Hi, for next year's science range we want a gyroscope toy: a small robot that balances by itself on a single rail and drives round an oval of track. It's a kit. A child of eight or more builds it at the kitchen table with one small screwdriver, no glue and no soldering. It should look like a little character with a face and arms, with no wires in sight, and fingers mustn't reach the fast parts.

The robot has to stay within 120 mm across and 100 mm tall. With batteries and track it should weigh under 350 g, because postage hurts us. Track and moving robot together get 500 x 600 mm of table. It runs on ordinary AA cells at 3 V and about 2 W. It should be ready to let go within 30 seconds of switching on, then travel at 30 to 60 mm/s so that children can watch what it does. Children will jam it and put cells in backwards; neither may do harm. The cells must sit behind something that needs the screwdriver, and whatever holds it shut mustn't get lost.

We own the brand and a contract toy maker builds it, 50,000 kits a year. We sell at about $35, so I need it leaving the factory at $9 or less, batteries included. The maker moulds plastic and presses small metal parts. They'll accept one sideways-moving core in a mould, not more, and nobody there can balance or hand-finish parts.

---

**What has to stay upright, and against what**

The robot stands on a line, so it falls sideways unless a spinning mass answers the lean. The load cases are:
- the robot's weight, about 2.6 N, on the worst spot of the track
- the pull of the rotor's own weights at full speed
- a stalled motor acting through the gears
- a pitching swing, for which I allow 25° each way

**Decisions**

1. **The whole body is the gimbal.** The rotor spins about a vertical axis. A sideways lean then makes it precess in pitch, and a body on one wheel is free to pitch about the axle.
   - A rotor in its own gimbal over two wheels loses on height. An 85 mm rotor swinging 25° sweeps 42.5 x sin 25° = 18 mm up and down. Its chamber grows from 18 to about 47 mm, and the robot to about 120 mm.
   - A spin axis across the rail loses too: it would precess in yaw, which the wheel's flanges block.

2. **One motor spins the rotor and drives the wheel.** A second motor, or a sensor and controller, would spend the $9 on things that the gyroscope does for nothing. A 130-size motor stands shaft down above the rotor, and the rotor's spindle carries on into the gears.
   - At 5,500 rpm, air and bearings take about 1.18 mN m and the wheel 0.1. That makes 1.28 against a rated 1.4 mN m. The drag is a guess and the margin only 9%, so this isn't shown yet: measure a sample's running current, and choose a stronger motor if it exceeds 1.4 / 2.6 + 0.19 = 0.73 A.

3. **Eight bought steel balls give the rotor its weight.** They are 12 mm across, on a radius of 33.5 mm. At 7.1 g each they give 8 x 0.0071 x 0.0335² = 6.4 x 10⁻⁵ kg m². With the moulding I estimate 1.0 x 10⁻⁴.
   - Plastic alone would leave about a third of that.
   - Balls of 16 mm would add 78 g and take the kit from about 308 to 386 g, over the limit.
   - Each ball pulls 0.0071 x 0.0335 x 576² = 79 N at full speed. It bears on two lands of its pocket, inside a closed rim.

4. **The rotor must run true as moulded.** Nobody will balance it, so the mould forms its spindle bore and ball pockets in the same half, and four gates on the hub fill it evenly.
   - Below, a 2 mm steel spindle runs in an acetal bush. Above, a 5.5 mm collar on the motor's pinion centres the hub in a 5.58 mm bore. The pinion's teeth only drive.

5. **The gears lie flat under the floor.** Three pairs (36/14, 36/14, 40/10) all have centres 12.5 mm apart, so they form a triangle and the last gear returns to the rotor's axis. Its lower pinion drives a crown gear on the wheel, 25/10.
   - The total is 66 to 1. With a tread radius of 6 mm that gives 52 mm/s at 5,500 rpm and 36 mm/s at 3,800.

6. **A narrow rail and a grooved rubber tyre.** The rail is 4 mm wide with a round crown, so the robot can lean on it. The flanges' flat faces are 4.6 mm apart and reach 2.6 mm below the crown. The rail is at full width from 2 mm down, so they steer on its sides. At 25° of pitch the fork's crossbars still clear the rail by about 4 mm.

7. **The cells hang low, one on each side of the gears.** On the deck they would sit about 37 mm higher and lift the centre of mass by 46/258 x 37 = 6.6 mm. That would need a faster rotor.

8. **The track is eight 45° curves and two straights on ten posts.** The radius is 160 mm. With 200 mm and the same straights, the moving robot would need 2 x (54 + 200 + 48) = 604 mm.
   - The middle of a 45° curve lies 12.2 mm outside the line of its posts, and the feet reach 13.8 mm. A 90° curve would lie 47 mm outside.

9. **The character does work.** Each hollow arm hides one lead on its way round the rotor chamber to a cell box. Four bands guard the rotor and leave slits of 1.45 mm. The head clamps the motor: the deck's screw bosses stop 0.3 mm short, so the screws pull the head down on the can.

10. **Mistakes are caught without electronics.** All is one series loop: two cells, motor, switch and a 1.1 A resettable fuse on the motor. Running current is about 0.68 A. Stalled it is 3 / (1.7 + 0.45) = 1.4 A. Shoulders stand 0.7 mm proud of each plus contact, so only a cell's raised cap reaches it.

**Making**

- **Body, rotor, track and covers:** injection-moulded ABS, mostly 1.2 to 1.5 mm thick. Hooks get windows or tapered flanks, so most moulds need no slide and none needs more than one. The fork's two cheeks come from one mould.
- **Gears, pinions, bush and toothed wheel half:** moulded acetal, for low wear against steel.
- **Tyre:** pressed nitrile rubber.
- **Contacts:** stamped brass, nickel plated.
- **Cell springs:** coiled steel wire, supplied soldered to two of the contacts.
- **Spindle and axle:** one part used twice, sheared from wire and knurled.
- **Bought:** motor, switch, cells, balls, two short pins, 24 tapping screws and two washer-head screws.
- **Leads:** they come soldered to motor, switch and contacts.

**Building it, and getting back in**

1. Join the track.
2. Press the bush into the lower body. Press the spindle into the rotor, add balls and clamps, and lower it in.
3. Press the bands onto the deck's spigots, fit the deck and drive four screws from below.
4. Press on the spindle's pinion and the two pins, then add oiled gears and their cover.
5. Close the fork on the wheel and screw it on.
6. Press the pinion on the motor's shaft and plug the motor in, then fit switch, slider and contacts. Press the 1 mm leads into the bands' slots.
7. Add arms, chest, rear shoulders and switch plate, then head, cap and face.
8. Insert the cells, hook in the lids, screw them down and press on the skids.

To reach the rotor, take off lids, head, chest, switch plate and rear shoulders, then the arms, the cells with their contacts, and the four deck screws.

**Against the brief**

- **120 mm across, 100 mm tall:** met, about 104 mm over diagonally opposite arms, and 90.8 mm.
- **Under 350 g:** met on estimate, about 308 g. That is the sum of the pieces by rough densities, so weigh the first samples.
- **500 x 600 mm of table:** met, about 416 x 524 mm with the robot upright.
- **3 V, about 2 W:** met by calculation, 0.68 A x 3 V = 2.0 W. Spinning up draws more, 1.4 A at first, and lasts over 20 s.
- **30 to 60 mm/s:** met by calculation, 36 to 52 mm/s.
- **Ready in 30 s:** to be tested. I expect 3,800 rpm after 20 s, and balance above roughly 1,500.
- **Fingers and wires:** met. The slits beside the rotor are 1.45 mm high. The leads run under covers, except near the switch, where they cross a recess screened by head and switch plate.
- **Backward cell:** met; the circuit stays open.
- **Jam:** missed if the wheel is locked suddenly at full speed, which can break teeth. A jam that stalls the motor is to be tested: the fuse has to open before the heat harms the plastic.
- **Cells behind a screw that stays put:** met as long as the skids stay on; their press fit is to be tested. Each skid cages a 5.5 mm screw head behind a 4.7 mm driver hole.
- **One screwdriver, no glue or solder:** met. Whether a child can push the press fits home is to be tested.
- **One moving core, no balancing:** met in the layout. How smoothly an unbalanced rotor runs is to be tested.
- **50,000 a year:** not shown. Every piece that isn't bought comes from a mould, a die or a wire machine, but the posts alone come to 10 x 50,000 = 500,000 a year. Cavities and cycle times are to be worked out with the maker.
- **$9:** not costed. One motor, no controller, bought balls and shared moulds serve it, but the whole kit has to be priced before release, with cells and clutch.

Weak spots, of which I accept only the last:
- There is no slipping clutch. A wheel locked at full speed meets the flywheel's ½ x 10⁻⁴ x 576² = 17 J, which can break teeth. Before release the spindle's pinion has to drive through a clutch that carries the wheel's 0.1 mN m and slips before any tooth breaks, shown by locking the wheel of a running sample until its cells are flat, since the motor then runs on and the fuse may never open. Its setting is to be worked out, and it adds to the cost.
- The rotor has knots about 4.5 mm thick where pockets meet the rim. Cut samples there for voids and spin them above working speed. A burst would throw balls at 0.0335 x 576 = 19 m/s, so before release a closed robot has to hold a rotor that is broken at full speed; thicken the bands if a ball gets out, at some cost in weight.
- On a curve, the load stands only 1.6 mm inside the feet.

design.py (build123d, millimetres) builds the pieces and their assembly, and ends with product, the parts list, where each made piece names the folder of its shop programs. Its other words: bodies: what moves as one, the first standing still; joins: how the copies of a body hold; joints: a tree, each at 0 in the pose drawn; holds_by: the pair that keeps a setting, or hand, or load; lifts_off: kept on by its weight, or free to be pulled out; flexible: thin and springy; stops: copies that meet at the end of a range; couples: gears, screws, belts and cables; cables: drawn only; order: each copy with the way it comes from, and how far; show: about six seconds of the product at work; carries: the load of its use; yearly: how many are made in a year; spec: the ratings, loads, sizes and flows of such a product; turn: leaves its place by turning; drives: what moves each axis; balances: it walks, flies, swims or balances. Part 1 of 2:

FILE: design.py
"""WABO, a gyroscopic monorail robot from a kit of mouldings, on an oval of its track."""
from functools import cache
from math import acos, atan, cos, degrees, pi, radians, sin, tan

from build123d import *


# Walls, draft and fits of the mouldings
WALL, THIN = 1.5, 1.2
DRAFT, LEAST_DRAFT = 0.7, 0.55
SHUT_OFF = 3  # the lean of an opening's edges, where the mould's halves shut on each other
CORNER_R, ROOT_R = WALL / 2, 0.5  # inside corners between walls; roots of ribs and bosses, and corners with little room
PLAY = 0.2
GRIP = 0.08  # by which a peg is larger than its hole
PEG_D = 2.6
PILOT_PLAY = 0.08  # by which a locating hole is larger than its spigot
BARB = 0.45  # by which a hook overlaps its ledge

# Tapping screws (PH1) and steel rods
SCREW_D, SCREW_L, SCREW_PITCH, SCREW_HEAD_D, WIDE_HEAD_D = 2.3, 8, 1, 4.4, 5.5
DRIVER_D = 4.5
PILOT_D, CLEAR_D, BOSS_D, WELL_D = 1.8, 2.5, 4.8, 4.9
ROD_D, LONG_ROD, SHORT_ROD, ROD_CHAMFER = 2, 22, 12, 0.2
RUNNING_D, TIGHT_D, KNURL_L = ROD_D + 0.12, ROD_D - 0.02, 3.6

# Drum: z = 0 is its underside; the robot faces -y
DRUM_R, DRUM_H = 45.5, 21
RING_H = DRUM_H / 4
POST_XY, POST_D = 34.3, 7.8
POSTS = [(sx * POST_XY, sy * POST_XY) for sx in (1, -1) for sy in (1, -1)]
POST_SPIGOT = (5, 4.9, 4.8)  # the deck's tapered spigots where they enter teal band, black band and lower body
POST_PILOT = 1.2  # by which they enter the lower body
POST_SLOT, POST_CLEAR_D = 0.4, 2.8  # by which their seats are longer than wide, and the holes for their screws
POST_SEAT = RING_H - POST_PILOT - WALL
BAND_R, BAND_RIB_R, BAND_H, BAND_WAIST = 47.2, 48.1, 17.2, 7.6
LEAD_D, LEAD_TURN = 1, 32.5  # the leads cross the black bands so many degrees off the middle
LEAD_R = BAND_RIB_R + LEAD_D / 2 + 0.05

# Cell boxes, for IEC LR6 (AA) cells, 14.5 x 50.5 at most
CELL_D, CELL_L = 14.3, 50.3
CELL_X, CELL_Z = 25.8, -7.6
BOX_X, BOX_Y, BOX_Z = (16.5, 35.1), 28.8, -11.5
BOX_ROOM_Y = BOX_Y - 1.6
LID_Z, LOOP_T, LUG_Z, LUG_Y, LUG_R = -16.4, 2.1, -8, 12.5, 44.4
LID_SCREW_X, FOOT_Y, SKID_T, SKID_H = 40.6, 7.8, 1.3, 6.4
SKID_PEG_L, SKID_LIP = 3.2, 1
LID_HOOK_Y, LID_HOOK_Z, LID_HOOK_L, LID_SWING = (13.8, 18.8), -13.1, 1.2, 12
PLUS_GUARD = 0.7  # by which the shoulders beside a plus contact stand proud of it
STRIP_T, CONTACT_W, TAG_W, TAG_L, CONTACT_BEND = 0.3, 10, 4, 5, 0.3
CONTACT_Z, CONTACT_PLATE = BOX_Z + STRIP_T + 0.1, (0.8, 9.6)
CONTACT_SPAN = 1.35  # a few tenths less than the end wall and land that it clips on
CONTACT_RAMP = TAG_L + 1.5  # the length of the wedge that spreads a contact's tag
CONTACT_FACE = BOX_ROOM_Y - STRIP_T
SPRING_D, SPRING_WIRE, SPRING_FREE = 5.4, 0.5, 6
SPRING_L = 2 * CONTACT_FACE - CELL_L

# Gear train, lying flat under the drum; the last gear turns on the rotor's spindle
MODULE, PRESSURE, SHIFT, BACKLASH = 0.5, 20, 0.3, 0.06
CROWN_MODULE = 0.8  # of the last stage
MOTOR_TEETH, SPINDLE_TEETH, CROWN_TEETH = 10, 14, 25
GREEN, YELLOW, PINK = (36, 14), (36, 10), (40, 10)
CENTRES = MODULE * (SPINDLE_TEETH + GREEN[0]) / 2
GREEN_AT = (CENTRES / 2, -CENTRES * sin(radians(60)))
YELLOW_AT = (-GREEN_AT[0], GREEN_AT[1])
FACE_W, HUB_D, JOURNAL_D = 2, 3.8, 10.4
LAYERS = (-0.8, -3.4, -6)
COVER_Z = -8.7
COVER_SCREWS = [(12.7, 7.4), (-12.7, 7.4), (0, 14.7)]
SHORT_ROD_Z, SPINDLE_Z, BEARING_TOP = -9.7, -12, 4.6
BUSH_FLATS, BUSH_FLANGE, OIL_CUP = 4.2, 0.9, 0.6
END_PLAY, SPINDLE_PINION_L = 0.5, 2.4
MOTOR_PINION_L, COLLAR_D, COLLAR_L, SPLINE_LEAD = 7.4, 5.5, 2.2, 0.9

# Wheel and cheeks
AXLE_Z = -24
CROWN_R, CROWN_RING, FLANGE_R, WHEEL_X = 11.5, 1.7, 9.3, 7
GUIDE_R = 8.6  # the flanges are flat out to here and flare only beyond it, so that they steer on this narrow rail
TYRE_R, TREAD_R, TYRE_W, TYRE_EDGE, GROOVE_W = 6.5, 6, 4.6, 0.2, 3.8
WHEEL_FLOAT = 0.1  # to each side
WHEEL_HUB_R, TYRE_STRETCH, SPIGOT_D, SPIGOT_L = 4, 0.2, 4.6, 3
CHEEK_X, CHEEK_Y, CHEEK_Z = (7.5, 11), 26.2, -12.7
BAR_Y, BAR_Z, BAR_D, BAR_PEG_D = 22, -13.3, 4.1, 2.1
TAB_X, TAB_Y = 13.7, 22.6  # screw holes
TAB_SCREWS = [(sx * TAB_X, sy * TAB_Y) for sx in (1, -1) for sy in (1, -1)]

# Rotor: z = 0 is the plane of its balls
ROTOR_Z, ROTOR_R, ROTOR_RIM, INNER_RING = 10, 42.5, 3, (25.6, 27.5)
BALLS, BALL_D, BALL_R, NEST_D = 8, 12, 33.5, 7.2
NEST_Z, LAND_ANGLE, POCKET_D = 4.8, 35, BALL_D + 3.6
CLAMP_SCREW_R, CLAMP_W, CLAMP_ARC = (29.5, 35.8), 13.3, 54
CLAMP_R = ROTOR_R - ROTOR_RIM + 0.05 - CLAMP_W / 2
SOCKET_Z, HUB_TOP, ROTOR_HUB_D = 1, DRUM_H - WALL - END_PLAY - ROTOR_Z, 9.4
BALL_TURNS = [(k + 0.5) * 360 / BALLS for k in range(BALLS)]
CLAMP_TURNS = [k * 720 / BALLS for k in range(BALLS // 2)]

# Motor, size 130, shaft down on the deck
MOTOR_D, MOTOR_FLATS, MOTOR_L, MOTOR_NOSE_D, MOTOR_TAIL_D, MOTOR_SHAFT = 20, 15, 25, 6, 10, 9.5

# Deck, chest and shoulders: z = 0 is the top of the deck
TOWER_H, TOWER_X, TOWER_Y = 10.6, 23.2, (-13.7, 0.5)
BUTTRESS_Y, BUTTRESS_H = (TOWER_Y[0] + 1.2, -4), TOWER_H - 0.6
SPINE_X, SPINE_Y, NECK_R, CHIN_Z = 17, 20.5, 12, 16.5
ARM_X, ARM_W, ARM_Z = 24.7, 10.4, 1.7
ARM_BACK, CATCH_W, CATCH_T, CATCH_Z = BOX_Y + 0.1, 4.4, 1.2, -15.7
ARM_BLEND = 0.6
ARM_SHUT_OFF = 4  # toward the drum's axis, which is 3 along the pull
BARREL_R, BARREL_Y, REAR_BARREL_Y = 6.6, 31.6, 13
CHEST_Y, CHEST_TOP_Y, CHEST_PAD_X = 37.8, 29.2, 8.6
CHEST_SLOPE = degrees(acos((CHEST_Y - CHEST_TOP_Y) / Vector(CHEST_Y - CHEST_TOP_Y, TOWER_H).length))
PLATE_UP = 7.6
PLATE_LEG_X, PLATE_LEG_W, PLATE_LEG_L = (6.15, 7.15), 3.2, 5.6
CHEST_EYE = (35.2, -21)
REAR_EYE, REAR_EYE_H, REAR_PEG = (12.3, 26.5), 6, (22.6, 8.6)
EYE_PEG_D, EYELET_H = 4.2, 3.3
HOOK_Y, HOOK_W, LOOP_H = 40.3, 5, 2
HOOK_T, HOOK_FOOT = 1, -2.7
HOOK_TOP = LOOP_H + 2.4
HOOK_TIP = (HOOK_W / 2 - (HOOK_TOP + WALL / 2) * tan(radians(SHUT_OFF)), HOOK_TOP)  # its flanks lean in from the middle of the deck
LEAD_Y = 22.2

# Miniature slide switch with a flange of 19.5 x 5.5, in its housing on the back
SWITCH_Y, SWITCH_Z, SWITCH_HOLES, SWITCH_HOLE_D, SWITCH_TRAVEL = 35, 7, 15, 2, 3
SWITCH_FLANGE, LEVER_W, LEVER_H, KNOB_W = 0.5, 3, 3.5, 5.4
PACK_X, PACK_W, PACK_H = 17.6, 9, 9.5
PACK_HOOK_X, PACK_HOOK_W, PACK_HOOK_ROOT = 14.3, 3.6, 4.6
SHUTTER_Z, SHUTTER_ROOM = PACK_H - SWITCH_Z - SWITCH_FLANGE + PLAY, 1.4

# Head: z = 0 is its lower rim
HEAD_X, HEAD_Y, HEAD_H, HEAD_CORNER = 24, (-12.6, 26.5), 16.4, (20, 17.5)
CAP_Z, CAP_T, CAP_R = 7, 1.2, 3.6
PANEL_X, PANEL_Y, PANEL_R = 15, (-7, 21.5), 6.5
EAR_Y, EAR_Z, EAR_X = (-7.5, 7), (3.2, 10.8), 25.2
NOTCH_X, NOTCH_DEPTH = 7, 1.1
HEAD_SCREWS = [(18, -2.6), (-18, -2.6), (0, 17)]
CAP_PEGS, CAP_BEAD_Y, CAP_BEAD_Z = [(18.2, 12), (-18.2, 12)], (-12, -3), 8.3
HEAD_DRAW = 0.3  # left under the head's wells, so that its screws clamp the motor
EYE_X, EYE_Z, EYE_D, PUPIL_D, EYE_DEPTH = 10.8, 6.7, 10.8, 7.4, 1
VISOR_Y = 21.4
FACE_HOOK_X, FACE_HOOK_W = 5.1, 4
EYE_LEG_L, EYE_LEG_W, EYE_SLOT_ARC = 7.3, 2.4, 40
EYE_FLAT_X, EYE_FLAT_Z = EYE_D / 2 - 0.5, -0.3

# Track: z = 0 is the table. A round-crowned rail in moulded lengths
RAIL_TOP, RAIL_W, RAIL_H, RAIL_L, RAIL_FLARE = 30, 4, 7.5, 108, 3
RAIL_BASE = RAIL_W + 2 * (RAIL_H - RAIL_W / 2) * tan(radians(RAIL_FLARE))
RAIL_POCKETS, POCKET_H = 8, 4.5
CURVE_R, CURVE_ANGLE = 160, 45
RAIL_PEG_D, RAIL_PEG_Y, RAIL_PEG_L = 2.1, 6.4, 4
TONGUE_W, TONGUE_Y = 1.8, 3.9
MOUTH_W, MOUTH_L = 2.2, 0.6
POST_FOOT = (14.5, 8.5, 5)  # half across, half along, tip radius: it reaches past the middle of a curve, 12.2 outside its posts
AXLE_H = RAIL_TOP + TREAD_R
DRUM_Z = AXLE_H - AXLE_Z

# Sketch planes whose offset is the distance forward (-y) and to the right (+x)
FORWARD, SIDEWAYS = Plane.XZ, Plane.YZ
CUT, KEEP = Mode.SUBTRACT, Mode.INTERSECT


# ---------------------------------------------------------------- features
def rise(sketch, on, span, draft=DRAFT, mode=Mode.ADD):
    """Extrudes a sketch from span[0] to span[1] off the plane; it narrows by the draft on the way."""
    base, way = on.offset(span[0]), on.z_dir * (span[1] - span[0])
    solids = [Solid.extrude(base * face, way) for face in sketch.faces()]
    if draft:
        neutral = Plane(base.origin, z_dir=way)
        solids = [s.draft([f for f in s.faces() if abs(f.normal_at().dot(on.z_dir)) < 0.5], neutral, draft) for s in solids]
    add(solids, mode=mode)


def pad(xs, ys, span, r=0, draft=DRAFT, mode=Mode.ADD, on=Plane.XY):
    """A rectangular pad or pocket."""
    size = abs(xs[1] - xs[0]), abs(ys[1] - ys[0])
    with BuildSketch() as outline, Locations((sum(xs) / 2, sum(ys) / 2)):
        RectangleRounded(*size, r) if r else Rectangle(*size)
    rise(outline.sketch, on, span, draft, mode)


def slab(corners, span, r=0, draft=DRAFT, mode=Mode.ADD, on=Plane.XY):
    """A pad or pocket of any straight-sided outline."""
    with BuildSketch() as outline:
        Polygon(*corners, align=None)
        if r:
            fillet(outline.vertices(), r)
    rise(outline.sketch, on, span, draft, mode)


def boss(spots, d, span, draft=DRAFT, mode=Mode.ADD, on=Plane.XY):
    """Round bosses."""
    with BuildSketch() as outline, Locations(*spots):
        Circle(d / 2)
    rise(outline.sketch, on, span, draft, mode)


def bore(spots, d, span, draft=0, on=Plane.XY):
    """Cored holes."""
    boss(spots, d, span, draft, CUT, on)


def peg(spots, d, span, on=Plane.XY):
    """Pegs for a press fit: no draft, and a lead-in at the free end."""
    lead = 0.3 if span[1] > span[0] else -0.3
    boss(spots, d, (span[0], span[1] - lead), 0, on=on)
    boss(spots, d, (span[1] - lead, span[1]), 30, on=on)


def socket(spots, d, span, on=Plane.XY):
    """Round holes with a lead-in at the mouth."""
    bore(spots, d, span, on=on)
    bore(spots, d + 0.34, (span[0], span[0] + (0.3 if span[1] > span[0] else -0.3)), 30, on)


def prongs(profile, span, on, mode=Mode.ADD):
    """A hook's profile and its mirror image, without draft."""
    for side in (1, -1):
        slab([(side * u, v) for u, v in profile][::side], span, draft=0, mode=mode, on=on)


def grip(spots, d, span, on=Plane.XY, tight=GRIP):
    """Six-sided holes for thin pegs and shafts: only the flats are crushed, so a tight fit does not split the boss"""
    with BuildSketch() as outline, Locations(*spots):
        RegularPolygon((d - tight) / 2, 6, major_radius=False, rotation=30)
    rise(outline.sketch, on, span, 0, CUT)
    bore(spots, d + 0.16, (span[0], span[0] + (0.25 if span[1] > span[0] else -0.25)), 30, on)


def pilot(spots, span):
    """Pilot holes for the tapping screws, on tapered pins."""
    bore(spots, PILOT_D + 0.08, span, 0.6)
    bore(spots, PILOT_D + 0.42, (span[0], span[0] + (0.3 if span[1] > span[0] else -0.3)), 32)


def spin(profile, axis=Axis.Z, arc=360, mode=Mode.ADD, turn=0):
    """Revolves a profile of (r, z) about Z, or of (x, r) about X; part of a turn is centred `turn` degrees from +x."""
    with BuildSketch(Plane.XZ) as section:
        Polygon(*profile, align=None)
    revolve(section.sketch.rotate(axis, turn - arc / 2 if arc < 360 else 0), axis, arc, mode=mode)


def wedge(low, high, span, mode=Mode.ADD):
    """Lofts one straight-sided outline to another."""
    wires = [Wire.make_polygon([(x, y, z) for x, y in corners]) for corners, z in zip((low, high), span)]
    add(Solid.make_loft(wires, ruled=True), mode=mode)


def corners(xs, ys):
    return [(xs[0], ys[0]), (xs[1], ys[0]), (xs[1], ys[1]), (xs[0], ys[1])]


def both(*spots):
    """The spots and their mirror images across x = 0, in order round an outline."""
    return [*spots, *[(-x, y) for x, y in reversed(spots)]]


def wide(half, middle=0):
    return middle - half, middle + half


def level(shapes, z):
    """Those of the edges or faces that lie at this height."""
    return shapes.filter_by(Plane.XY).filter_by_position(Axis.Z, z - 0.01, z + 0.01)


def polar(r, angle):
    return r * cos(radians(angle)), r * sin(radians(angle))


def tip_r(count, module=MODULE):
    """Pinions are shifted out and wheels in, so that ten teeth run without undercut."""
    return module * (count / 2 + 1 + (-SHIFT if count > 20 else 0.2))


def teeth(count, module=MODULE, grow=0, tip=None):
    """The outline of an involute spur gear, with a tooth on +x; with a tip radius, its teeth are stubbed."""
    shift, angle = (-SHIFT if count > 20 else SHIFT), radians(PRESSURE)
    pitch = module * count / 2
    base, root, tip = pitch * cos(angle), pitch - module * (1.25 - shift) + grow, tip or tip_r(count, module)
    at_base = (pi / 2 + 2 * shift * tan(angle)) / count + (grow - BACKLASH / 2) / pitch + tan(angle) - angle

    def flank(r, side, turn=0):
        roll = acos(min(base / r, 1))
        return polar(r, turn + side * degrees(at_base - tan(roll) + roll))

    foot = max(base, root)
    with BuildLine(mode=Mode.PRIVATE) as tooth:
        for side in (-1, 1):
            ThreePointArc(*[flank(r, side) for r in (foot, (2 * foot + tip) / 3, tip)])
            if root < base:
                Line(flank(root, side), flank(base, side))
        Line(flank(tip, -1), flank(tip, 1))
        Line(flank(root, 1), flank(root, -1, 360 / count))
    return Face(Wire([edge.rotate(Axis.Z, k * 360 / count) for k in range(count) for edge in tooth.edges()]))


def spline(grows, tips, span, mode=Mode.ADD):
    """The stub teeth that couple motor and rotor, bevelled at span[0] so that they find each other; sizes at that end, the bevel's foot and the far end."""
    bevel = span[0] + (SPLINE_LEAD if span[1] > span[0] else -SPLINE_LEAD)
    sections = [Pos(0, 0, z) * teeth(MOTOR_TEETH, grow=grow, tip=tip) for grow, tip, z in zip(grows, tips, (span[0], bevel, span[1]))]
    add(Solid.make_loft([section.outer_wire() for section in sections], ruled=True), mode=mode)


def meshing(at, count, mate_at, mate_count, mate_turn):
    """The angle at which a gear's teeth lie in the gaps of its mate."""
    way = degrees(acos((mate_at[0] - at[0]) / CENTRES)) * (1 if mate_at[1] >= at[1] else -1)
    return (way + ((way + 180 - mate_turn) * mate_count - 180) / count) % (360 / count)


# ---------------------------------------------------------------- drum
def make_lower_body():
    """Floor of the rotor chamber, with a cell box on each side and the gears' seats between them."""
    with BuildPart() as body:
        spin([(0, 0), (DRUM_R - 0.5, 0), (DRUM_R, 0.5), (DRUM_R - 0.07, RING_H), (DRUM_R - WALL + 0.07, RING_H), (DRUM_R - WALL, WALL), (0, WALL)])
        fillet(level(body.edges(), WALL), CORNER_R)
        boss(POSTS, POST_D, (0, RING_H))
        bore(POSTS, WELL_D, (0, POST_SEAT), DRAFT)
        bore(POSTS, POST_CLEAR_D, (POST_SEAT, RING_H))
        # the spigots' seats are radial slots with a lead-in: their flanks centre the deck, however the two mouldings shrink
        for mouth, depth, draft in ((0, POST_PILOT, 0), (0.34, 0.3, 30)):
            width = POST_SPIGOT[2] + PILOT_PLAY + mouth
            with BuildSketch(mode=Mode.PRIVATE) as seats, PolarLocations(Vector(POSTS[0]).length, len(POSTS), 45):
                SlotOverall(width + POST_SLOT, width)
            rise(seats.sketch, Plane.XY, (RING_H, RING_H - depth), draft, CUT)
        with BuildPart() as box:
            pad(BOX_X, wide(BOX_Y), (0, BOX_Z), r=1)
            for side in (1, -1):
                pad((BOX_X[1] - 2, BOX_X[1] + 1.1), (side * 13.4, side * 22.5), (0, BOX_Z), r=1.4)
            # its root is rounded into the floor
            pad((BOX_X[0] - 2, BOX_X[1] + 2), wide(BOX_Y + 1), (0, THIN), r=4, draft=0)
            fillet(level(box.faces(), 0)[0].inner_wires()[0].edges(), ROOT_R)
            boss([(0, 0)], 2 * (DRUM_R - PLAY), (THIN, BOX_Z), 0, KEEP)
            for side in (1, -1):
                # seats of the cheeks' tabs
                slab([(TAB_X - 2.5, side * (TAB_Y + 2.7)), (BOX_X[0] + 0.6, side * (TAB_Y + 2.7)), (BOX_X[0] + 0.6, side * (TAB_Y - 2.4)),
                      (TAB_X - 1, side * (TAB_Y - 2.4)), (TAB_X - 2.5, side * (TAB_Y - 0.9))], (0, BOX_Z))
                pad(wide(2.3, TAB_X), wide(2.2, side * TAB_Y), (BOX_Z, CHEEK_Z), r=1.5, draft=0)
                # a rib that centres the fork, and so the crown gear on its pinion
                rib = CHEEK_X[1] + PILOT_PLAY / 2
                slab([(rib, 0), (rib, BOX_Z + 1.5), (rib + 0.4, BOX_Z + 0.5), (rib + 0.4, 0)], wide(0.5, side * (CHEEK_Y - 1.5)), draft=0, on=FORWARD)
                # the contact's tag lies in a notch of the rim
                pad(wide(TAG_W / 2 + 0.15, CELL_X), wide(2, side * BOX_Y), (BOX_Z, CONTACT_Z + 0.15), draft=0, mode=CUT)
            # under the tag the end wall is a wedge: the contact grips it at the tag's tip, and its bends lie free
            prongs([(BOX_Y - 0.5, CONTACT_Z + 0.1), (BOX_Y, CONTACT_Z + 0.1), (BOX_Y, CONTACT_Z + CONTACT_RAMP)], wide(TAG_W / 2 + 0.15, CELL_X), SIDEWAYS, CUT)
            with BuildPart(mode=CUT):
                pad((BOX_X[0] + WALL, BOX_X[1] - WALL), wide(BOX_ROOM_Y + 0.12), (BOX_Z, 0), r=1)
                fillet(level(edges(), 0), CORNER_R)
            # a land behind each contact
            prongs([(BOX_ROOM_Y - 0.22, 0), (BOX_ROOM_Y - 0.1, CONTACT_Z + 1), (BOX_ROOM_Y + 0.15, CONTACT_Z + 0.15), (BOX_ROOM_Y + 0.4, CONTACT_Z + 0.15), (BOX_ROOM_Y + 0.4, 0)],
                   wide(1.2, CELL_X), SIDEWAYS)
            # shoulders that only a cell's plus cap reaches past, and polarity marks in the floor
            for side in (1, -1):
                pad((CELL_X + side * (CONTACT_W / 2 + PLAY), CELL_X + side * 8.2), (-BOX_ROOM_Y - 0.6, PLUS_GUARD - CONTACT_FACE), (0, BOX_Z))
                pad(wide(2.5, CELL_X), wide(0.5, side * 19), (0, 0.3), draft=0, mode=CUT)
            pad(wide(0.5, CELL_X), wide(2.5, -19), (0, 0.3), draft=0, mode=CUT)
            boss([(LID_SCREW_X, 0)], BOSS_D, (0, LUG_Z + WALL))
        add(box.part, rotation=(0, 0, 180))
        pilot([(LID_SCREW_X, 0), (-LID_SCREW_X, 0)], (LUG_Z + WALL, LUG_Z + SCREW_L + 0.55))
        pilot(TAB_SCREWS, (CHEEK_Z, 0))
        boss(COVER_SCREWS, BOSS_D, (0, COVER_Z))
        pilot(COVER_SCREWS, (COVER_Z, 0))
        # the seats of the spindle's bush and of the two short rods
        boss([(0, 0)], BUSH_FLATS + 3.2, (WALL, BEARING_TOP - BUSH_FLANGE))
        grip([(0, 0)], BUSH_FLATS, (BEARING_TOP - BUSH_FLANGE, 0), tight=0.04)
        boss([GREEN_AT, YELLOW_AT], BOSS_D, (WALL, SHORT_ROD_Z + SHORT_ROD + THIN))
        for at, layer in zip((GREEN_AT, YELLOW_AT), LAYERS):
            boss([at], BOSS_D, (0, layer + PLAY))
            socket([at], TIGHT_D, (layer + PLAY, SHORT_ROD_Z + SHORT_ROD))
    return body.part


def make_band(spigot_d):
    """A quarter of the rotor's guard, centred on +x, with an eye at each end that grips a spigot of the deck; z = 0 is its middle."""
    inner, half, ends = DRUM_R + PLAY, BAND_H / 2, [(POST_XY, POST_XY), (POST_XY, -POST_XY)]
    with BuildPart() as band:
        spin([(inner, 0), (inner + 0.12, -half), (BAND_R - 0.1, -half), (BAND_R, -1.9), (BAND_RIB_R, -1.4), (BAND_RIB_R, 0.2),
              (BAND_R, 0.7), (BAND_R - 0.1, half), (inner + 0.12, half)], arc=90)
        for side in (1, -1):
            slab(both((14, side * BAND_WAIST / 2), (19.5, side * (half + 5))), (40, 50), r=1.5, draft=0, mode=CUT, on=SIDEWAYS)
        boss(ends, POST_D + 2 * PLAY, (0, half), -DRAFT, CUT)
        boss(ends, POST_D + 2 * PLAY, (-RING_H, -half), -DRAFT, CUT)
        boss(ends, POST_D, (0, -RING_H))
        for mouth in (0, -RING_H):
            grip(ends, spigot_d, (mouth, -RING_H / 2), tight=0.1)
    return band.part


def make_teal_band():
    """It lies upside down, with its eyes above the black band's."""
    return make_band(POST_SPIGOT[0])


def make_black_band():
    """It has a slot under each arm that the lead is pressed into"""
    rib = 0.9
    with BuildPart() as band:
        add(make_band(POST_SPIGOT[1]))
        for turn in (side * LEAD_TURN + way * degrees((LEAD_D + rib) / 2 / LEAD_R) for side in (1, -1) for way in (1, -1)):
            spin(corners((BAND_R - 0.5, LEAD_R + 0.7), wide(2.5)), arc=degrees(rib / LEAD_R), turn=turn)
    return band.part


def make_deck():
    """Roof of the rotor chamber, with the motor's socket, the seats of head, chest and shoulders, and the switch housing."""
    spigot_end = RING_H - POST_PILOT - DRUM_H
    with BuildPart() as deck:
        spin([(0, 0), (DRUM_R - 0.5, 0), (DRUM_R - 0.07, -0.45), (DRUM_R, -RING_H), (DRUM_R - WALL + 0.07, -RING_H), (DRUM_R - WALL, -WALL), (0, -WALL)])
        fillet(level(deck.edges(), -WALL), CORNER_R)
        boss(POSTS, POST_D, (-RING_H, 0))
        boss(POSTS, POST_SPIGOT[0], (-RING_H, RING_H - DRUM_H), degrees(atan((POST_SPIGOT[0] - POST_SPIGOT[1]) / 2 / RING_H)))
        peg(POSTS, POST_SPIGOT[2], (RING_H - DRUM_H, spigot_end))
        bore(POSTS, WELL_D + 0.4, (0, -1.2), 25)
        bore(POSTS, 2.4, (-1.2, -6.6), DRAFT)
        pilot(POSTS, (spigot_end, -8))
        # tower
        slab(both((TOWER_X, TOWER_Y[0]), (TOWER_X, TOWER_Y[1]), (SPINE_X, TOWER_Y[1]), (SPINE_X, SPINE_Y)), (0, TOWER_H), r=0.6)
        for side in (1, -1):
            # buttresses, with a slope between them
            wedge(corners((side * (TOWER_X - 1), side * 38), BUTTRESS_Y), corners((side * (TOWER_X - 1), side * 27.5), BUTTRESS_Y), (0, TOWER_H - 2))
            for y, foot, knee in zip(BUTTRESS_Y, (39.6, 42.2), (28.6, 30.6)):
                wedge(corners((side * (TOWER_X - 1), side * foot), wide(1, y)), corners((side * (TOWER_X - 1), side * knee), wide(1 - BUTTRESS_H * tan(radians(DRAFT)), y)), (0, BUTTRESS_H))
        fillet(level(deck.edges(), 0).filter_by(lambda edge: abs(edge.center().X) < 35 and TOWER_Y[0] - 1 < edge.center().Y < SPINE_Y + 1), ROOT_R)
        # the hollows of tower and buttresses
        for side in (1, -1):
            with BuildPart(mode=CUT):
                wedge(corners((side * TOWER_X, side * 37.4), (BUTTRESS_Y[0] + 0.85, BUTTRESS_Y[1] - 0.85)),
                      corners((side * (TOWER_X + 0.15), side * 26.9), (BUTTRESS_Y[0] + 1, BUTTRESS_Y[1] - 1)), (-WALL, TOWER_H - 2 - WALL))
                fillet(edges() - level(edges(), -WALL), CORNER_R)
        slab(both((TOWER_X - WALL, TOWER_Y[0] + WALL), (TOWER_X - WALL, TOWER_Y[1] - WALL), (SPINE_X - WALL, TOWER_Y[1] - WALL), (SPINE_X - WALL, SPINE_Y - WALL)),
             (-WALL, TOWER_H - WALL), r=CORNER_R, mode=CUT)
        # neck: the motor's socket, with ribs on its flats and a slot for its leads
        boss([(0, 0)], 2 * NECK_R, (TOWER_H - WALL, -WALL))
        boss([(0, 0)], 2 * NECK_R, (TOWER_H, CHIN_Z - HEAD_DRAW - PLAY))
        fillet(level(deck.edges(), TOWER_H).sort_by_distance((0, 0, TOWER_H))[0], ROOT_R)
        pad(wide(5.4), (TOWER_Y[0] + 0.6, -9), (TOWER_H - WALL, -WALL))
        fillet(level(deck.edges(), TOWER_H - WALL), ROOT_R)
        boss([(0, 0)], MOTOR_D + PLAY, (0, CHIN_Z), -DRAFT, CUT)
        for x, side in ((x, side) for x in (4, -4) for side in (1, -1)):
            pad(wide(0.65, x), (side * (MOTOR_FLATS + PLAY) / 2, side * 10.4), (0, TOWER_H))
        pad(wide(1.2), (TOWER_Y[0] - 1, -9), (0, CHIN_Z), draft=-DRAFT, mode=CUT)
        socket([(0, 0)], MOTOR_NOSE_D + PILOT_PLAY, (0, -WALL))
        boss(HEAD_SCREWS, BOSS_D, (TOWER_H, CHIN_Z - HEAD_DRAW))
        pilot(HEAD_SCREWS, (CHIN_Z - HEAD_DRAW, TOWER_H - WALL))
        for side in (1, -1):
            # stops ahead of the chest, a vent, and the pegs of chest and rear shoulders
            pad(wide(1.5, side * 9.5), wide(0.6, -39.5), (0, 0.5), r=0.4, draft=0)
            pad(wide(1.1, side * 37), wide(1.6, 7), (0, -WALL), r=0.4, draft=0, mode=CUT)
            pad((side * 32.2, side * 37), wide(0.6, 12.5), (0, 0.8), r=0.4, draft=0)
            # a pair of ribs that fit snugly in each arm and hold it upright until it is closed in; its lead runs between them
            inside = ARM_W / 2 - THIN
            for end, way in ((end, way) for end in (1, -1) for way in (1, -1)):
                rib = [(inside - THIN, 0.2), (inside, 0.2), (inside, 2.6), (inside - 0.25, 3.8), (inside - THIN, 3.8)]
                slab([(side * ARM_X + way * x, end * (ARM_BACK + y)) for x, y in rib][::end * way], (0, ARM_Z), draft=0)
        peg(both(CHEST_EYE), EYE_PEG_D, (0, EYELET_H))
        bore(both(CHEST_EYE), EYE_PEG_D - 2.2, (-WALL, EYELET_H - THIN), DRAFT)
        peg(both(REAR_PEG), PEG_D, (0, 2.6))
        boss(both(REAR_EYE), BOSS_D, (0, REAR_EYE_H))
        pilot(both(REAR_EYE), (REAR_EYE_H, -WALL))
        # the chest's front hook springs from a U under the deck
        pad(wide(HOOK_W / 2 + 1), (-HOOK_Y - 1.2, 2 * HOOK_T - HOOK_Y), (0, -WALL), draft=0, mode=CUT)
        with BuildPart():
            slab([(y - HOOK_Y, z) for y, z in (
                (0, HOOK_FOOT), (3.2, HOOK_FOOT), (3.3, -WALL), (2 * HOOK_T, -WALL), (2 * HOOK_T, HOOK_FOOT + 1.1), (HOOK_T + 0.05, HOOK_FOOT + 1.1), (HOOK_T, HOOK_TOP),
                (0.1, HOOK_TOP), (-BARB - 0.1, LOOP_H + 0.5), (-BARB - 0.1, LOOP_H + PLAY), (0, LOOP_H + PLAY))], wide(HOOK_W / 2), draft=0, on=SIDEWAYS)
            prongs([(HOOK_W / 2, -WALL / 2), (HOOK_W, -WALL / 2), (HOOK_W, HOOK_TOP), HOOK_TIP], wide(2, HOOK_Y), FORWARD, CUT)
        # switch housing
        pad(wide(PACK_X), wide(PACK_W / 2, SWITCH_Y), (0, PACK_H), r=0.8)
        pad(wide(PACK_X - THIN), wide(PACK_W / 2 - THIN - 0.2, SWITCH_Y), (0, PACK_H), r=0.6, draft=-DRAFT, mode=CUT)
        fillet(level(deck.edges(), 0).filter_by(lambda edge: abs(edge.center().X) < PACK_X + 1 and abs(edge.center().Y - SWITCH_Y) < PACK_W / 2 + 0.1), ROOT_R)
        pad(wide(4), wide(1.5, SWITCH_Y - PACK_W / 2), (0, PACK_H), draft=-DRAFT, mode=CUT)
        # two tapered hooks for the switch plate, each beside a window
        ledge = PACK_H + WALL + PLAY
        for side in (1, -1):
            pad((side * (PACK_HOOK_X - 0.15), side * (PACK_HOOK_X + 1.3)), wide(PACK_HOOK_ROOT / 2, SWITCH_Y), (0, -WALL), draft=0, mode=CUT)
        with BuildPart():
            prongs([(PACK_HOOK_X + x, z) for x, z in ((-1.6, 0), (-0.15, 0), (0, ledge), (BARB + 0.1, ledge), (BARB + 0.1, ledge + 0.3), (-0.15, ledge + 1.5), (-1.1, ledge + 1.5))],
                   wide(PACK_HOOK_W, -SWITCH_Y), FORWARD)
            pad(wide(PACK_X), wide(PACK_HOOK_ROOT / 2, SWITCH_Y), (0, ledge + 2), draft=SHUT_OFF, mode=KEEP)
        boss(both((SWITCH_HOLES / 2, SWITCH_Y)), 3.2, (0, SWITCH_Z))
        peg(both((SWITCH_HOLES / 2, SWITCH_Y)), SWITCH_HOLE_D + GRIP, (SWITCH_Z, SWITCH_Z + 1.8))
    return deck.part


# ---------------------------------------------------------------- chest, shoulders and arms
def barrel(r, ys, foot=0, mode=Mode.ADD):
    """The arch over the right shoulder, lying along y, with draft on its flanks and ends."""
    lean = (ARM_Z - foot) * tan(radians(1.5))
    with BuildPart(mode=Mode.PRIVATE) as arch:
        with BuildSketch() as section:
            with BuildLine():
                Polyline((ARM_X - r, ARM_Z), (ARM_X - r - lean, foot), (ARM_X + r + lean, foot), (ARM_X + r, ARM_Z))
                ThreePointArc((ARM_X + r, ARM_Z), (ARM_X, ARM_Z + r), (ARM_X - r, ARM_Z))
            make_face()
        rise(section.sketch, FORWARD, (-ys[0], -ys[1]), 0)
        pad(wide(r + 2, ARM_X), ys, (foot, TOWER_H), mode=KEEP)
    add(arch.part, mode=mode)


@cache
def chest_room():
    """What the core leaves open under the chest: it runs out at the back and through both shoulders."""
    back = TOWER_Y[0] + 1
    with BuildPart() as room:
        wedge([(-1, 1.9 - CHEST_Y), (CHEST_PAD_X, 2.6 - CHEST_Y), (12.1, 3 - CHEST_Y), (22.3, -23), (22.3, back), (-1, back)],
              [(-1, 0.7 - CHEST_TOP_Y), (CHEST_PAD_X, 1.4 - CHEST_TOP_Y), (16.4, 2.3 - CHEST_TOP_Y), (21.8, -20.3), (21.8, back - 0.5), (-1, back - 0.5)], (0, TOWER_H - WALL))
        fillet(level(room.edges(), TOWER_H - WALL).filter_by(lambda edge: edge.center().X > 0 and edge.center().Y < back - 1), CORNER_R)
        with BuildPart():
            barrel(ARM_W / 2 + PLAY, (-BARREL_Y - 6, TOWER_Y[0] - WALL - PLAY))
            end = faces().sort_by(Axis.Y)[-1].edges()
            fillet(end - level(end, 0), CORNER_R)
        # a rebate that clears the tower's root
        pad(wide(1.5, TOWER_X - 0.5), wide(ROOT_R + 0.1, TOWER_Y[0]), (0, ROOT_R), draft=SHUT_OFF)
        # ledge for a leg of the chest plate
        with BuildPart(mode=CUT):
            pad((PLATE_LEG_X[1] + 0.05, CHEST_PAD_X - 0.1), (-CHEST_Y - 1, back), (TOWER_H - WALL, 0), draft=LEAST_DRAFT)
            pad((0, 2 * CHEST_PAD_X), (-5, 20), (0, PLAY - PLATE_LEG_L), draft=0, mode=KEEP, on=chest_front())
        split(bisect_by=Plane.YZ)
        mirror(about=Plane.YZ)
    return room.part


def chest_front():
    """The sloping face of the chest's middle pad."""
    return Plane((0, -CHEST_Y, 0), x_dir=(1, 0, 0), z_dir=(0, -sin(radians(CHEST_SLOPE)), cos(radians(CHEST_SLOPE))))


def make_chest():
    """It pulls off its two pegs when the deck's hook is pressed back, and so frees the front arms."""
    back = TOWER_Y[0] - PLAY
    with BuildPart() as chest:
        wedge([(0, 0.7 - CHEST_Y), (CHEST_PAD_X, 0.7 - CHEST_Y), (13, 1.25 - CHEST_Y), (23.5, -23.9), (23.5, back), (0, back)],
              [(0, 0.7 - CHEST_TOP_Y), (CHEST_PAD_X, 0.7 - CHEST_TOP_Y), (18, 1.9 - CHEST_TOP_Y), (23.3, -20.9), (23.3, back - 0.15), (0, back - 0.15)], (0, TOWER_H))
        wedge(corners((0, CHEST_PAD_X), (-CHEST_Y, 1.5 - CHEST_Y)), corners((0, CHEST_PAD_X - 0.15), (-CHEST_TOP_Y, 1.5 - CHEST_TOP_Y)), (0, TOWER_H))
        barrel(BARREL_R, (-BARREL_Y, back - 0.3))
        pad((10, 15), (-24.2, back - 1.5), (TOWER_H, TOWER_H + 1.3), r=0.8, draft=10)
        pad((21, 25.2), (-20.6, back - 0.6), (7, TOWER_H - 0.3), r=0.6, draft=2)
        # eyelet, and the loop that the deck's hook catches
        pad((ARM_X + BARREL_R - 1, CHEST_EYE[0]), wide(3.2, CHEST_EYE[1]), (0, EYELET_H))
        boss([CHEST_EYE], 7, (0, EYELET_H))
        socket([CHEST_EYE], EYE_PEG_D - GRIP, (0, EYELET_H))
        pad((0, 3.9), (-HOOK_Y - 2.5, 2 - CHEST_Y), (0, LOOP_H), draft=0)
        pad((0, HOOK_W / 2 + PLAY), (-HOOK_Y - 0.1, -CHEST_Y - 0.6), (0, LOOP_H), draft=0, mode=CUT)
        # slot for the arm's catch
        pad(wide(CATCH_W / 2 + PLAY, ARM_X), (-ARM_BACK - CATCH_T - PLAY, 0.1 - ARM_BACK), (ARM_Z + 4, TOWER_H), draft=-DRAFT, mode=CUT)
        mirror(about=Plane.YZ)
        add(chest_room(), mode=CUT)
        pad(wide(3.2), (-25.5, -21), (TOWER_H, TOWER_H - 0.4), r=0.8, draft=0, mode=CUT)
        for side in (1, -1):
            pad((side * (PLATE_LEG_X[0] - 0.7), side * (PLATE_LEG_X[1] + 0.05)), wide(PLATE_LEG_W / 2 + 0.1, PLATE_UP), (1, -3), draft=0, mode=CUT, on=chest_front())
    return chest.part


def make_chest_plate():
    button, slot_x, thick = (-3, 0), 4.2, 1.1
    with BuildPart() as plate:
        pad(wide(7.6), wide(4.9), (0, thick), r=1.2, draft=8)
        boss([button], 6.2, (thick, thick + 0.4), 20)
        for y in (2.7, 0):
            pad(wide(1.9, slot_x), wide(0.65, y), (0, thick), r=0.5, draft=0, mode=CUT)
        pad(wide(1.9, slot_x), wide(0.75, -2.7), (thick, thick + 0.4), r=0.6, draft=10)
        # two barbed legs
        inner, outer = PLATE_LEG_X
        prongs([(inner, 0), (inner, -PLATE_LEG_L - 1.2), (outer, -PLATE_LEG_L - 1.2), (outer + BARB, -PLATE_LEG_L - 0.2), (outer + BARB, -PLATE_LEG_L), (outer, -PLATE_LEG_L), (outer, 0)],
               wide(PLATE_LEG_W / 2), FORWARD)
    return plate.part


@cache
def shoulder_room():
    """What the core leaves open under the right rear shoulder: the arm's mouth and the way in for the switch's lead."""
    with BuildPart() as room:
        barrel(ARM_W / 2 + PLAY, (REAR_BARREL_Y + WALL, BARREL_Y + 6))
        wedge(corners((SPINE_X + 1.6, 28.4), (TOWER_Y[1] + 1.8, REAR_BARREL_Y + 2.4)), corners((SPINE_X + 1.8, 22.2), (TOWER_Y[1] + 2, REAR_BARREL_Y + 2.2)), (0, TOWER_H - 2 * WALL))
        pad((SPINE_X - 1, ARM_X - 3), wide(1.2, LEAD_Y), (0, 2.6))
        bore([REAR_PEG], BOSS_D + 0.2, (TOWER_H, 0), DRAFT)
        # rebates that clear the roots of tower and switch housing
        gap, housing = ROOT_R + 0.1, SWITCH_Y - PACK_W / 2
        slab([(SPINE_X - 1, TOWER_Y[1] - 1), (TOWER_X + 1, TOWER_Y[1] - 1), (TOWER_X + 1, TOWER_Y[1] + gap), (SPINE_X + gap, TOWER_Y[1] + gap), (SPINE_X + gap, SPINE_Y), (SPINE_X - 1, SPINE_Y)],
             (0, ROOT_R), draft=SHUT_OFF)
        pad(wide(3, REAR_EYE[0]), wide(gap, housing), (0, ROOT_R), draft=SHUT_OFF)
    return room.part


def make_right_shoulder():
    with BuildPart() as shoulder:
        barrel(BARREL_R, (REAR_BARREL_Y, BARREL_Y))
        wedge(corners((SPINE_X + PLAY, 30.4), (TOWER_Y[1] + 0.4, REAR_BARREL_Y + 4.4)), corners((SPINE_X + PLAY + 0.15, 23), (TOWER_Y[1] + 0.6, REAR_BARREL_Y + 3.6)), (0, TOWER_H - WALL))
        pad((REAR_EYE[0], ARM_X - BARREL_R + 1), wide(2.8, REAR_EYE[1]), (0, EYELET_H))
        # a cup that is screwed down on the deck's boss
        boss([REAR_EYE], BOSS_D + 2.6, (0, REAR_EYE_H + WALL))
        bore([REAR_EYE], BOSS_D + 0.3, (0, REAR_EYE_H), DRAFT)
        bore([REAR_EYE], CLEAR_D, (REAR_EYE_H, REAR_EYE_H + WALL))
        add(shoulder_room(), mode=CUT)
        bore([REAR_PEG], PEG_D + PLAY, (0, 6.4), DRAFT)
        pad(wide(CATCH_W / 2 + PLAY, ARM_X), (ARM_BACK - 0.1, ARM_BACK + CATCH_T + PLAY), (ARM_Z + 4, TOWER_H), draft=-DRAFT, mode=CUT)
    return shoulder.part


def make_left_shoulder():
    with BuildPart() as shoulder:
        add(mirror(make_right_shoulder(), Plane.YZ, mode=Mode.PRIVATE))
    return shoulder.part


def arm_front(proud):
    """All that lies behind the arm's three front facets, which follow the drum round by 18 degrees."""
    y, slant = -44.3 - proud, Vector(*polar(1, 18))
    side = [(y, DRUM_H + 1.4 + proud * 0.4), (y + 7.6, DRUM_H + 11 + proud * 0.4), (-15, DRUM_H + 11), (-15, -16), (y + 10.6, -16 - proud * 0.3), (y, -1.5 - proud * 0.3)]
    return Solid.extrude(Face(Wire.make_polygon([Vector(ARM_X, *p) - slant * 12 for p in side])), slant * 24)


@cache
def drum_room():
    """The room that the drum and its bands take inside an arm; its edges lean away from deck and floor toward the back"""
    r = BAND_RIB_R + PLAY
    lean = r * tan(radians(ARM_SHUT_OFF))
    with BuildPart() as room:
        spin([(0, -lean), (r, 0), (r, DRUM_H), (0, DRUM_H + lean)])
    return room.part


def make_right_arm():
    """A channel that leads one wire from the shoulder round the drum to a cell box, whose end its hand covers."""
    top, tip, hand_z, hand_y = DRUM_H + ARM_Z + ARM_W / 2, -10.6, -14, ARM_BACK + 3.9

    def bar(w, zs, proud, blend=0, mode=Mode.ADD):
        with BuildPart(mode=Mode.PRIVATE) as limb:
            with BuildSketch() as outline, Locations((ARM_X, sum(zs) / 2)):
                SlotOverall(zs[1] - zs[0], w, rotation=90)
            rise(outline.sketch, FORWARD, (ARM_BACK, 50))
            add(arm_front(proud), mode=KEEP)
            if blend:
                front = limb.faces().filter_by(lambda face: face.normal_at().Y < -0.5).edges()
                fillet([edge for edge in front if front.count(edge) == 1], blend)
        add(limb.part, mode=mode)

    with BuildPart() as arm:
        pad((ARM_X - 7.6, ARM_X + 9.8), (hand_z, 5), (ARM_BACK, hand_y), r=3.6, on=FORWARD)
        fillet(arm.faces().sort_by(Axis.Y)[0].edges(), 2.2)
        pad((ARM_X - 5.9, ARM_X + 7.9), (hand_z + 1.9, 8), (hand_y - 0.3, hand_y + 4), r=4.6, draft=32, on=FORWARD)
        pad((ARM_X - 11.4, ARM_X - 6), (-2.2, 1), (ARM_BACK, ARM_BACK + WALL), draft=0, on=FORWARD)
        bar(ARM_W, (tip, top), 0, ARM_BLEND)
        bar(4.9, (tip + 2.9, top - 2.8), 0.45)
        pad(wide(CATCH_W / 2, ARM_X), (top - 1, top + 1.3), (ARM_BACK, ARM_BACK + CATCH_T), draft=0, on=FORWARD)
        pad(wide(CATCH_W / 2, CELL_X), (CATCH_Z, hand_z + 1), (ARM_BACK, ARM_BACK + CATCH_T), draft=0, on=FORWARD)
        # the lead's way
        bar(ARM_W - 2 * THIN, (tip + THIN, top - THIN), -WALL, mode=CUT)
        pad((ARM_X - 6.2, ARM_X + 8.4), (hand_z + 1.4, -2.2), (ARM_BACK, hand_y - WALL), r=2.2, draft=12, mode=CUT, on=FORWARD)
        add(drum_room(), mode=CUT)
    return arm.part


def make_left_arm():
    with BuildPart() as arm:
        add(mirror(make_right_arm(), Plane.YZ, mode=Mode.PRIVATE))
    return arm.part


def make_switch_plate():
    """Roof of the switch housing; the slider runs in the recess under it"""
    with BuildPart() as plate:
        pad(wide(PACK_X + 0.3), wide(PACK_W / 2 + 0.3), (0, 3), r=0.8, draft=0)
        pad(wide(12), wide(6.5), (0, 3), r=4, draft=0)
        pad(wide(9.5), (-10.5, -5), (0, WALL), r=2, draft=0)
        pad(wide(10.5), wide(4.3), (0, SHUTTER_ROOM), r=1, draft=0, mode=CUT)
        pad(wide((KNOB_W + SWITCH_TRAVEL) / 2 + 0.4), wide(KNOB_W / 2 + 0.3), (0, 3), r=1.4, draft=0, mode=CUT)
        for side in (1, -1):
            # a window and a ledge for the deck's hook, and a tab that locates the plate in the housing
            pad((side * (PACK_HOOK_X - 1.9), side * (PACK_HOOK_X + 0.1)), wide(PACK_HOOK_W / 2 + 0.1), (0, WALL), draft=0, mode=CUT)
            pad((side * (PACK_HOOK_X - 1.9), side * (PACK_HOOK_X + 1.4)), wide(PACK_HOOK_W / 2 + 0.1), (WALL, 3), draft=0, mode=CUT)
            pad((side * (PACK_X - THIN - 1.2), side * (PACK_X - THIN)), wide(PACK_W / 2 - THIN - 0.4), (0, -2), r=0.4, draft=3)
    return plate.part


def make_slider():
    """A knob on a shutter; z = 0 is the foot of the switch's lever"""
    with BuildPart() as slider:
        pad(wide(8.5), wide(3.9), (SHUTTER_Z, SHUTTER_Z + 1), r=1, draft=0)
        pad(wide(KNOB_W / 2), wide(KNOB_W / 2), (SHUTTER_Z, 0.5), r=1.4, draft=0)
        pad(wide(KNOB_W / 2), wide(KNOB_W / 2), (SHUTTER_Z + 1, 7), r=1.4)
        pad(wide((LEVER_W - GRIP) / 2), wide((LEVER_W - GRIP) / 2), (0.5, LEVER_H), draft=0, mode=CUT)
        bore([(0, 0)], 2.2, (LEVER_H, 5.8))
    return slider.part


# ---------------------------------------------------------------- head
def skull(inset, span, r=0, mode=Mode.ADD, front=0, front_r=0):
    """The head's form, inset from its outside; the edges at the narrow end are rounded by r at the sides and back, and those of its front by front_r."""
    side, rear, up = HEAD_X - inset, HEAD_Y[1] - inset, span[1] > span[0]
    with BuildPart(mode=Mode.PRIVATE) as form:
        with BuildSketch() as plan:
            Polygon(*both((side, HEAD_Y[0] - 8), (side, HEAD_CORNER[1] - inset * 0.2), (HEAD_CORNER[0] - inset * 0.66, rear)), align=None)
            fillet(plan.vertices().filter_by_position(Axis.Y, 0, 50), 5 - inset)
        rise(plan.sketch, Plane.XY, span)
        if r:
            fillet(form.edges().group_by(Axis.Z)[-1 if up else 0].filter_by_position(Axis.Y, HEAD_Y[0], 50), r)
        split(bisect_by=Plane((0, HEAD_Y[0] + front, span[0]), z_dir=(0, 1, tan(radians(-DRAFT if up else DRAFT)))))
        if front_r:
            brow = form.faces().sort_by(Axis.Y)[0].edges()
            fillet(brow - level(brow, span[0]), front_r)
    add(form.part, mode=mode)


@cache
def head_side_cores():
    """What is cored in the head from the front."""
    front, floor = -HEAD_Y[0], HEAD_X - CAP_T - BARB - 0.25
    with BuildPart() as cores:
        for side in (1, -1):
            pad((side * floor, side * (HEAD_X - 0.5)), (CAP_Z, CAP_BEAD_Z + BARB + 0.05), (front + 1, -CAP_BEAD_Y[1] - 0.3), draft=0, on=FORWARD)
            pad((side * (FACE_HOOK_X - 1.9), side * FACE_HOOK_X), wide(FACE_HOOK_W / 2 + 0.05, EYE_Z), (front + 1, front - WALL - 0.3), draft=0, on=FORWARD)
        boss([(0, EYE_Z)], PEG_D + PLAY, (front + 1, front - WALL - 0.3), 0, on=FORWARD)
    return cores.part

def make_head():
    """Its three screws draw it down on the motor."""
    roof, crown, inset = HEAD_H - CAP_T, HEAD_H + 1.4, CAP_T + 0.1
    with BuildPart() as head:
        skull(0, (CAP_Z, 0), 1.4)
        skull(inset, (CAP_Z, roof), CAP_R - CAP_T)
        for side in (1, -1):
            pad((side * (HEAD_X - 1), side * EAR_X), EAR_Y, (CAP_Z, EAR_Z[0]), r=0.9, draft=3)
        # raised panel, which swells out of the cap toward the back
        with BuildPart():
            pad(wide(PANEL_X), (PANEL_Y[0] - 10, PANEL_Y[1]), (roof - 1, crown), r=PANEL_R, draft=2)
            fillet(edges().group_by(Axis.Z)[-1], 0.9)
            with BuildSketch() as swell:
                with BuildLine():
                    Polyline((PANEL_Y[0] + 12, crown + 0.1), (HEAD_Y[1], crown + 0.1), (HEAD_Y[1], roof - 1), (PANEL_Y[0], roof - 1), (PANEL_Y[0] + 0.05, HEAD_H + 0.1))
                    TangentArc((PANEL_Y[0] + 12, crown + 0.1), (PANEL_Y[0] + 0.05, HEAD_H + 0.1), tangent=(-1, 0))
                make_face()
            rise(swell.sketch, SIDEWAYS, wide(HEAD_X), 0, KEEP)
        skull(inset + THIN - 0.1, (0, roof - THIN), 1.2, CUT, front=WALL, front_r=CORNER_R)
        with BuildPart(mode=CUT):
            pad(wide(PANEL_X - 1.8), (PANEL_Y[0] + 5, PANEL_Y[1] - 1.8), (roof - THIN, crown - 2), r=PANEL_R - 1.8, draft=20)
            fillet(level(edges(), crown - 2), CORNER_R)
        # screw wells, the sockets of the cap's pegs, and the ring that bears on the motor
        boss(HEAD_SCREWS[:2], WELL_D + 2.7, (roof - 1, 0))
        for x, y in HEAD_SCREWS[:2]:
            pad((x * 1.1, x * 1.24), wide(2.6, y), (roof - 2, 0))
        boss(HEAD_SCREWS[2:], WELL_D + 2.8, (crown - 1, 0))
        bore(HEAD_SCREWS[:2], WELL_D + 0.1, (roof, WALL), 0.6)
        bore(HEAD_SCREWS[2:], WELL_D + 0.1, (crown, WALL), 0.6)
        bore(HEAD_SCREWS, CLEAR_D, (WALL, 0))
        boss(CAP_PEGS, PEG_D + 2.4, (roof - 1, roof - 3))
        grip(CAP_PEGS, PEG_D, (roof, roof - 3))
        boss([(0, 0)], MOTOR_TAIL_D + 2.9, (roof + 0.8, MOTOR_L - CHIN_Z))
        bore([(0, 0)], MOTOR_TAIL_D + 0.4, (MOTOR_L - CHIN_Z, roof - 0.5), DRAFT)
        # grooves for the cap's beads, windows for the face plate's hooks and a hole for its peg
        for side in (1, -1):
            pad((side * (HEAD_X - inset - 1.8), side * (HEAD_X - inset - 0.9)), (HEAD_Y[0] + 1, CAP_BEAD_Y[1] + WALL), (roof - 1, CAP_Z - 1))
        add(head_side_cores(), mode=CUT)
        # a notch at the back of the seam, for the nail that lifts the cap
        pad(wide(NOTCH_X), (HEAD_Y[1] - NOTCH_DEPTH, HEAD_Y[1] + 1), (CAP_Z, CAP_Z - THIN), mode=CUT)
    return head.part


@cache
def cap_room():
    with BuildPart() as room:
        skull(CAP_T, (CAP_Z, HEAD_H - CAP_T), CAP_R - CAP_T, front=-2)
    return room.part


def make_head_cap():
    under = HEAD_H - CAP_T
    with BuildPart() as cap:
        skull(0, (CAP_Z, HEAD_H), CAP_R)
        for side in (1, -1):
            pad((side * (HEAD_X - 1), side * EAR_X), EAR_Y, (CAP_Z, EAR_Z[1]), r=0.9, draft=5)
        add(cap_room(), mode=CUT)
        with BuildSketch() as window:
            with Locations((0, sum(PANEL_Y) / 2)):
                Rectangle(2 * (PANEL_X + 0.1), PANEL_Y[1] - PANEL_Y[0] + 0.2)
            fillet(window.vertices().group_by(Axis.Y)[-1], PANEL_R + 0.1)
        rise(window.sketch, Plane.XY, (under, HEAD_H), 0, CUT)
        # beads that snap into the head's grooves, and ride out again on a slope of 45 degrees
        wall, bead = HEAD_X - CAP_T, BARB + 0.1
        prongs([(wall + 0.3, CAP_Z), (wall + 0.3, CAP_BEAD_Z + bead + 0.3), (wall - bead, CAP_BEAD_Z), (wall - bead, CAP_BEAD_Z - 0.3), (wall, CAP_Z)], [-y for y in CAP_BEAD_Y], FORWARD)
        peg(CAP_PEGS, PEG_D, (under, under - 2.6))
    return cap.part


def make_face_plate():
    """A mask that tapers from the head's front to the visor; its origin is midway between the eyes, on the motor's axis."""
    back, brow, rim = -HEAD_Y[0], 16.4, VISOR_Y + 0.7
    outline, visor, lift = (46.4, 15.8, 3.6), (35.6, 14, 6.9), 0.2

    def taper(inset, near, far, mode=Mode.ADD):
        sections = []
        for (w, h, r), y, z in ((outline, near, lift), (visor, far, 0)):
            with BuildSketch(FORWARD.offset(y)) as section, Locations((0, z)):
                RectangleRounded(w - 2 * inset, h - 2 * inset, r - inset)
            sections.append(section.sketch)
        loft(sections, ruled=True, mode=mode)

    eyes, floor = both((EYE_X, 0)), VISOR_Y - EYE_DEPTH
    with BuildPart() as face:
        pad(wide(outline[0] / 2 + 0.5), wide(outline[1] / 2 + 0.5, lift), (back, brow), r=outline[2] + 0.5, draft=2, on=FORWARD)
        taper(0, brow, rim)
        pad(wide(visor[0] / 2 - 0.7), wide(visor[1] / 2 - 0.7), (rim, VISOR_Y), r=visor[2] - 0.7, draft=25, mode=CUT, on=FORWARD)
        pad(wide(outline[0] / 2 - 0.9), wide(outline[1] / 2 - 0.9, lift), (back, brow - 1), r=outline[2] - 0.9, draft=2, mode=CUT, on=FORWARD)
        taper(1.2, brow - 1, VISOR_Y - 2, CUT)
        # grooves for the eye rings
        bore(eyes, EYE_D + 0.9, (VISOR_Y, VISOR_Y - 0.3), 52, FORWARD)
        bore(eyes, EYE_D + 2 * PLAY, (VISOR_Y, floor), 3, FORWARD)
        boss(eyes, PUPIL_D - PLAY, (floor, VISOR_Y), 3, on=FORWARD)
        # a tube behind each pupil, whose end the ring's legs catch through two slots
        boss(eyes, PUPIL_D - PLAY, (VISOR_Y - 2, VISOR_Y - EYE_LEG_L + PLAY), on=FORWARD)
        bore(eyes, PUPIL_D - 2.7, (VISOR_Y - EYE_LEG_L + PLAY, VISOR_Y - 2), DRAFT, FORWARD)
        with BuildPart(mode=Mode.PRIVATE) as slots:
            for turn in (90, -90):
                spin(corners(((PUPIL_D - PLAY) / 2, EYE_D / 2), (VISOR_Y - 2, floor)), arc=EYE_SLOT_ARC, turn=turn)
        add([FORWARD.location * Pos(*eye) * slots.part for eye in eyes], mode=CUT)
        # two hooks and a peg that enter the head
        x, catch = FACE_HOOK_X, HEAD_Y[0] + WALL + 0.25
        with BuildPart():
            prongs([(x - 1.35, 1.9 - VISOR_Y), (x + 0.55, 1.9 - VISOR_Y), (x + BARB, -back), (x - 0.1, -back), (x - 0.1, catch), (x + BARB, catch), (x + BARB, catch + 0.3),
                    (x - 0.2, catch + 1.5), (x - 1.15, catch + 1.5)], wide(FACE_HOOK_W), Plane.XY)
            pad(wide(x + 2), wide(FACE_HOOK_W / 2), (VISOR_Y - 1.9, back - 4), mode=KEEP, on=FORWARD)
        boss([(0, 0)], PEG_D + 0.2, (VISOR_Y - 2, back), on=FORWARD)
        peg([(0, 0)], PEG_D, (back, back - 1.8), FORWARD)
    return face.part


def make_eye_ring():
    bead = (EYE_D - PUPIL_D) / 2
    with BuildPart() as ring:
        boss([(0, 0)], EYE_D, (-EYE_DEPTH, 0.8), 0)
        bore([(0, 0)], PUPIL_D, (-EYE_DEPTH, 0.8))
        fillet(ring.edges().group_by(Axis.Z)[-1], bead / 2 - 0.15)
        boss([polar(PUPIL_D / 2 - 0.5, 180)], 1.7, (0, 0.9), 12)
        # a flat down in the groove, which leaves room for the gate's stub
        pad((EYE_FLAT_X, EYE_D), wide(EYE_D / 2), (EYE_FLAT_Z, -EYE_DEPTH), draft=0, mode=CUT)
        # two tapered, barbed legs
        r, end = PUPIL_D / 2, -EYE_LEG_L - 1.2
        with BuildPart():
            spin([(r, -EYE_DEPTH), (r - 0.05, -EYE_LEG_L), (r - BARB - 0.1, -EYE_LEG_L), (r - BARB - 0.1, -EYE_LEG_L - 0.2), (r, end), (r + 1, end), (r + 1.15, -EYE_DEPTH)])
            pad(wide(EYE_LEG_W / 2), wide(EYE_D), (-EYE_DEPTH, end), draft=SHUT_OFF, mode=KEEP)
    return ring.part
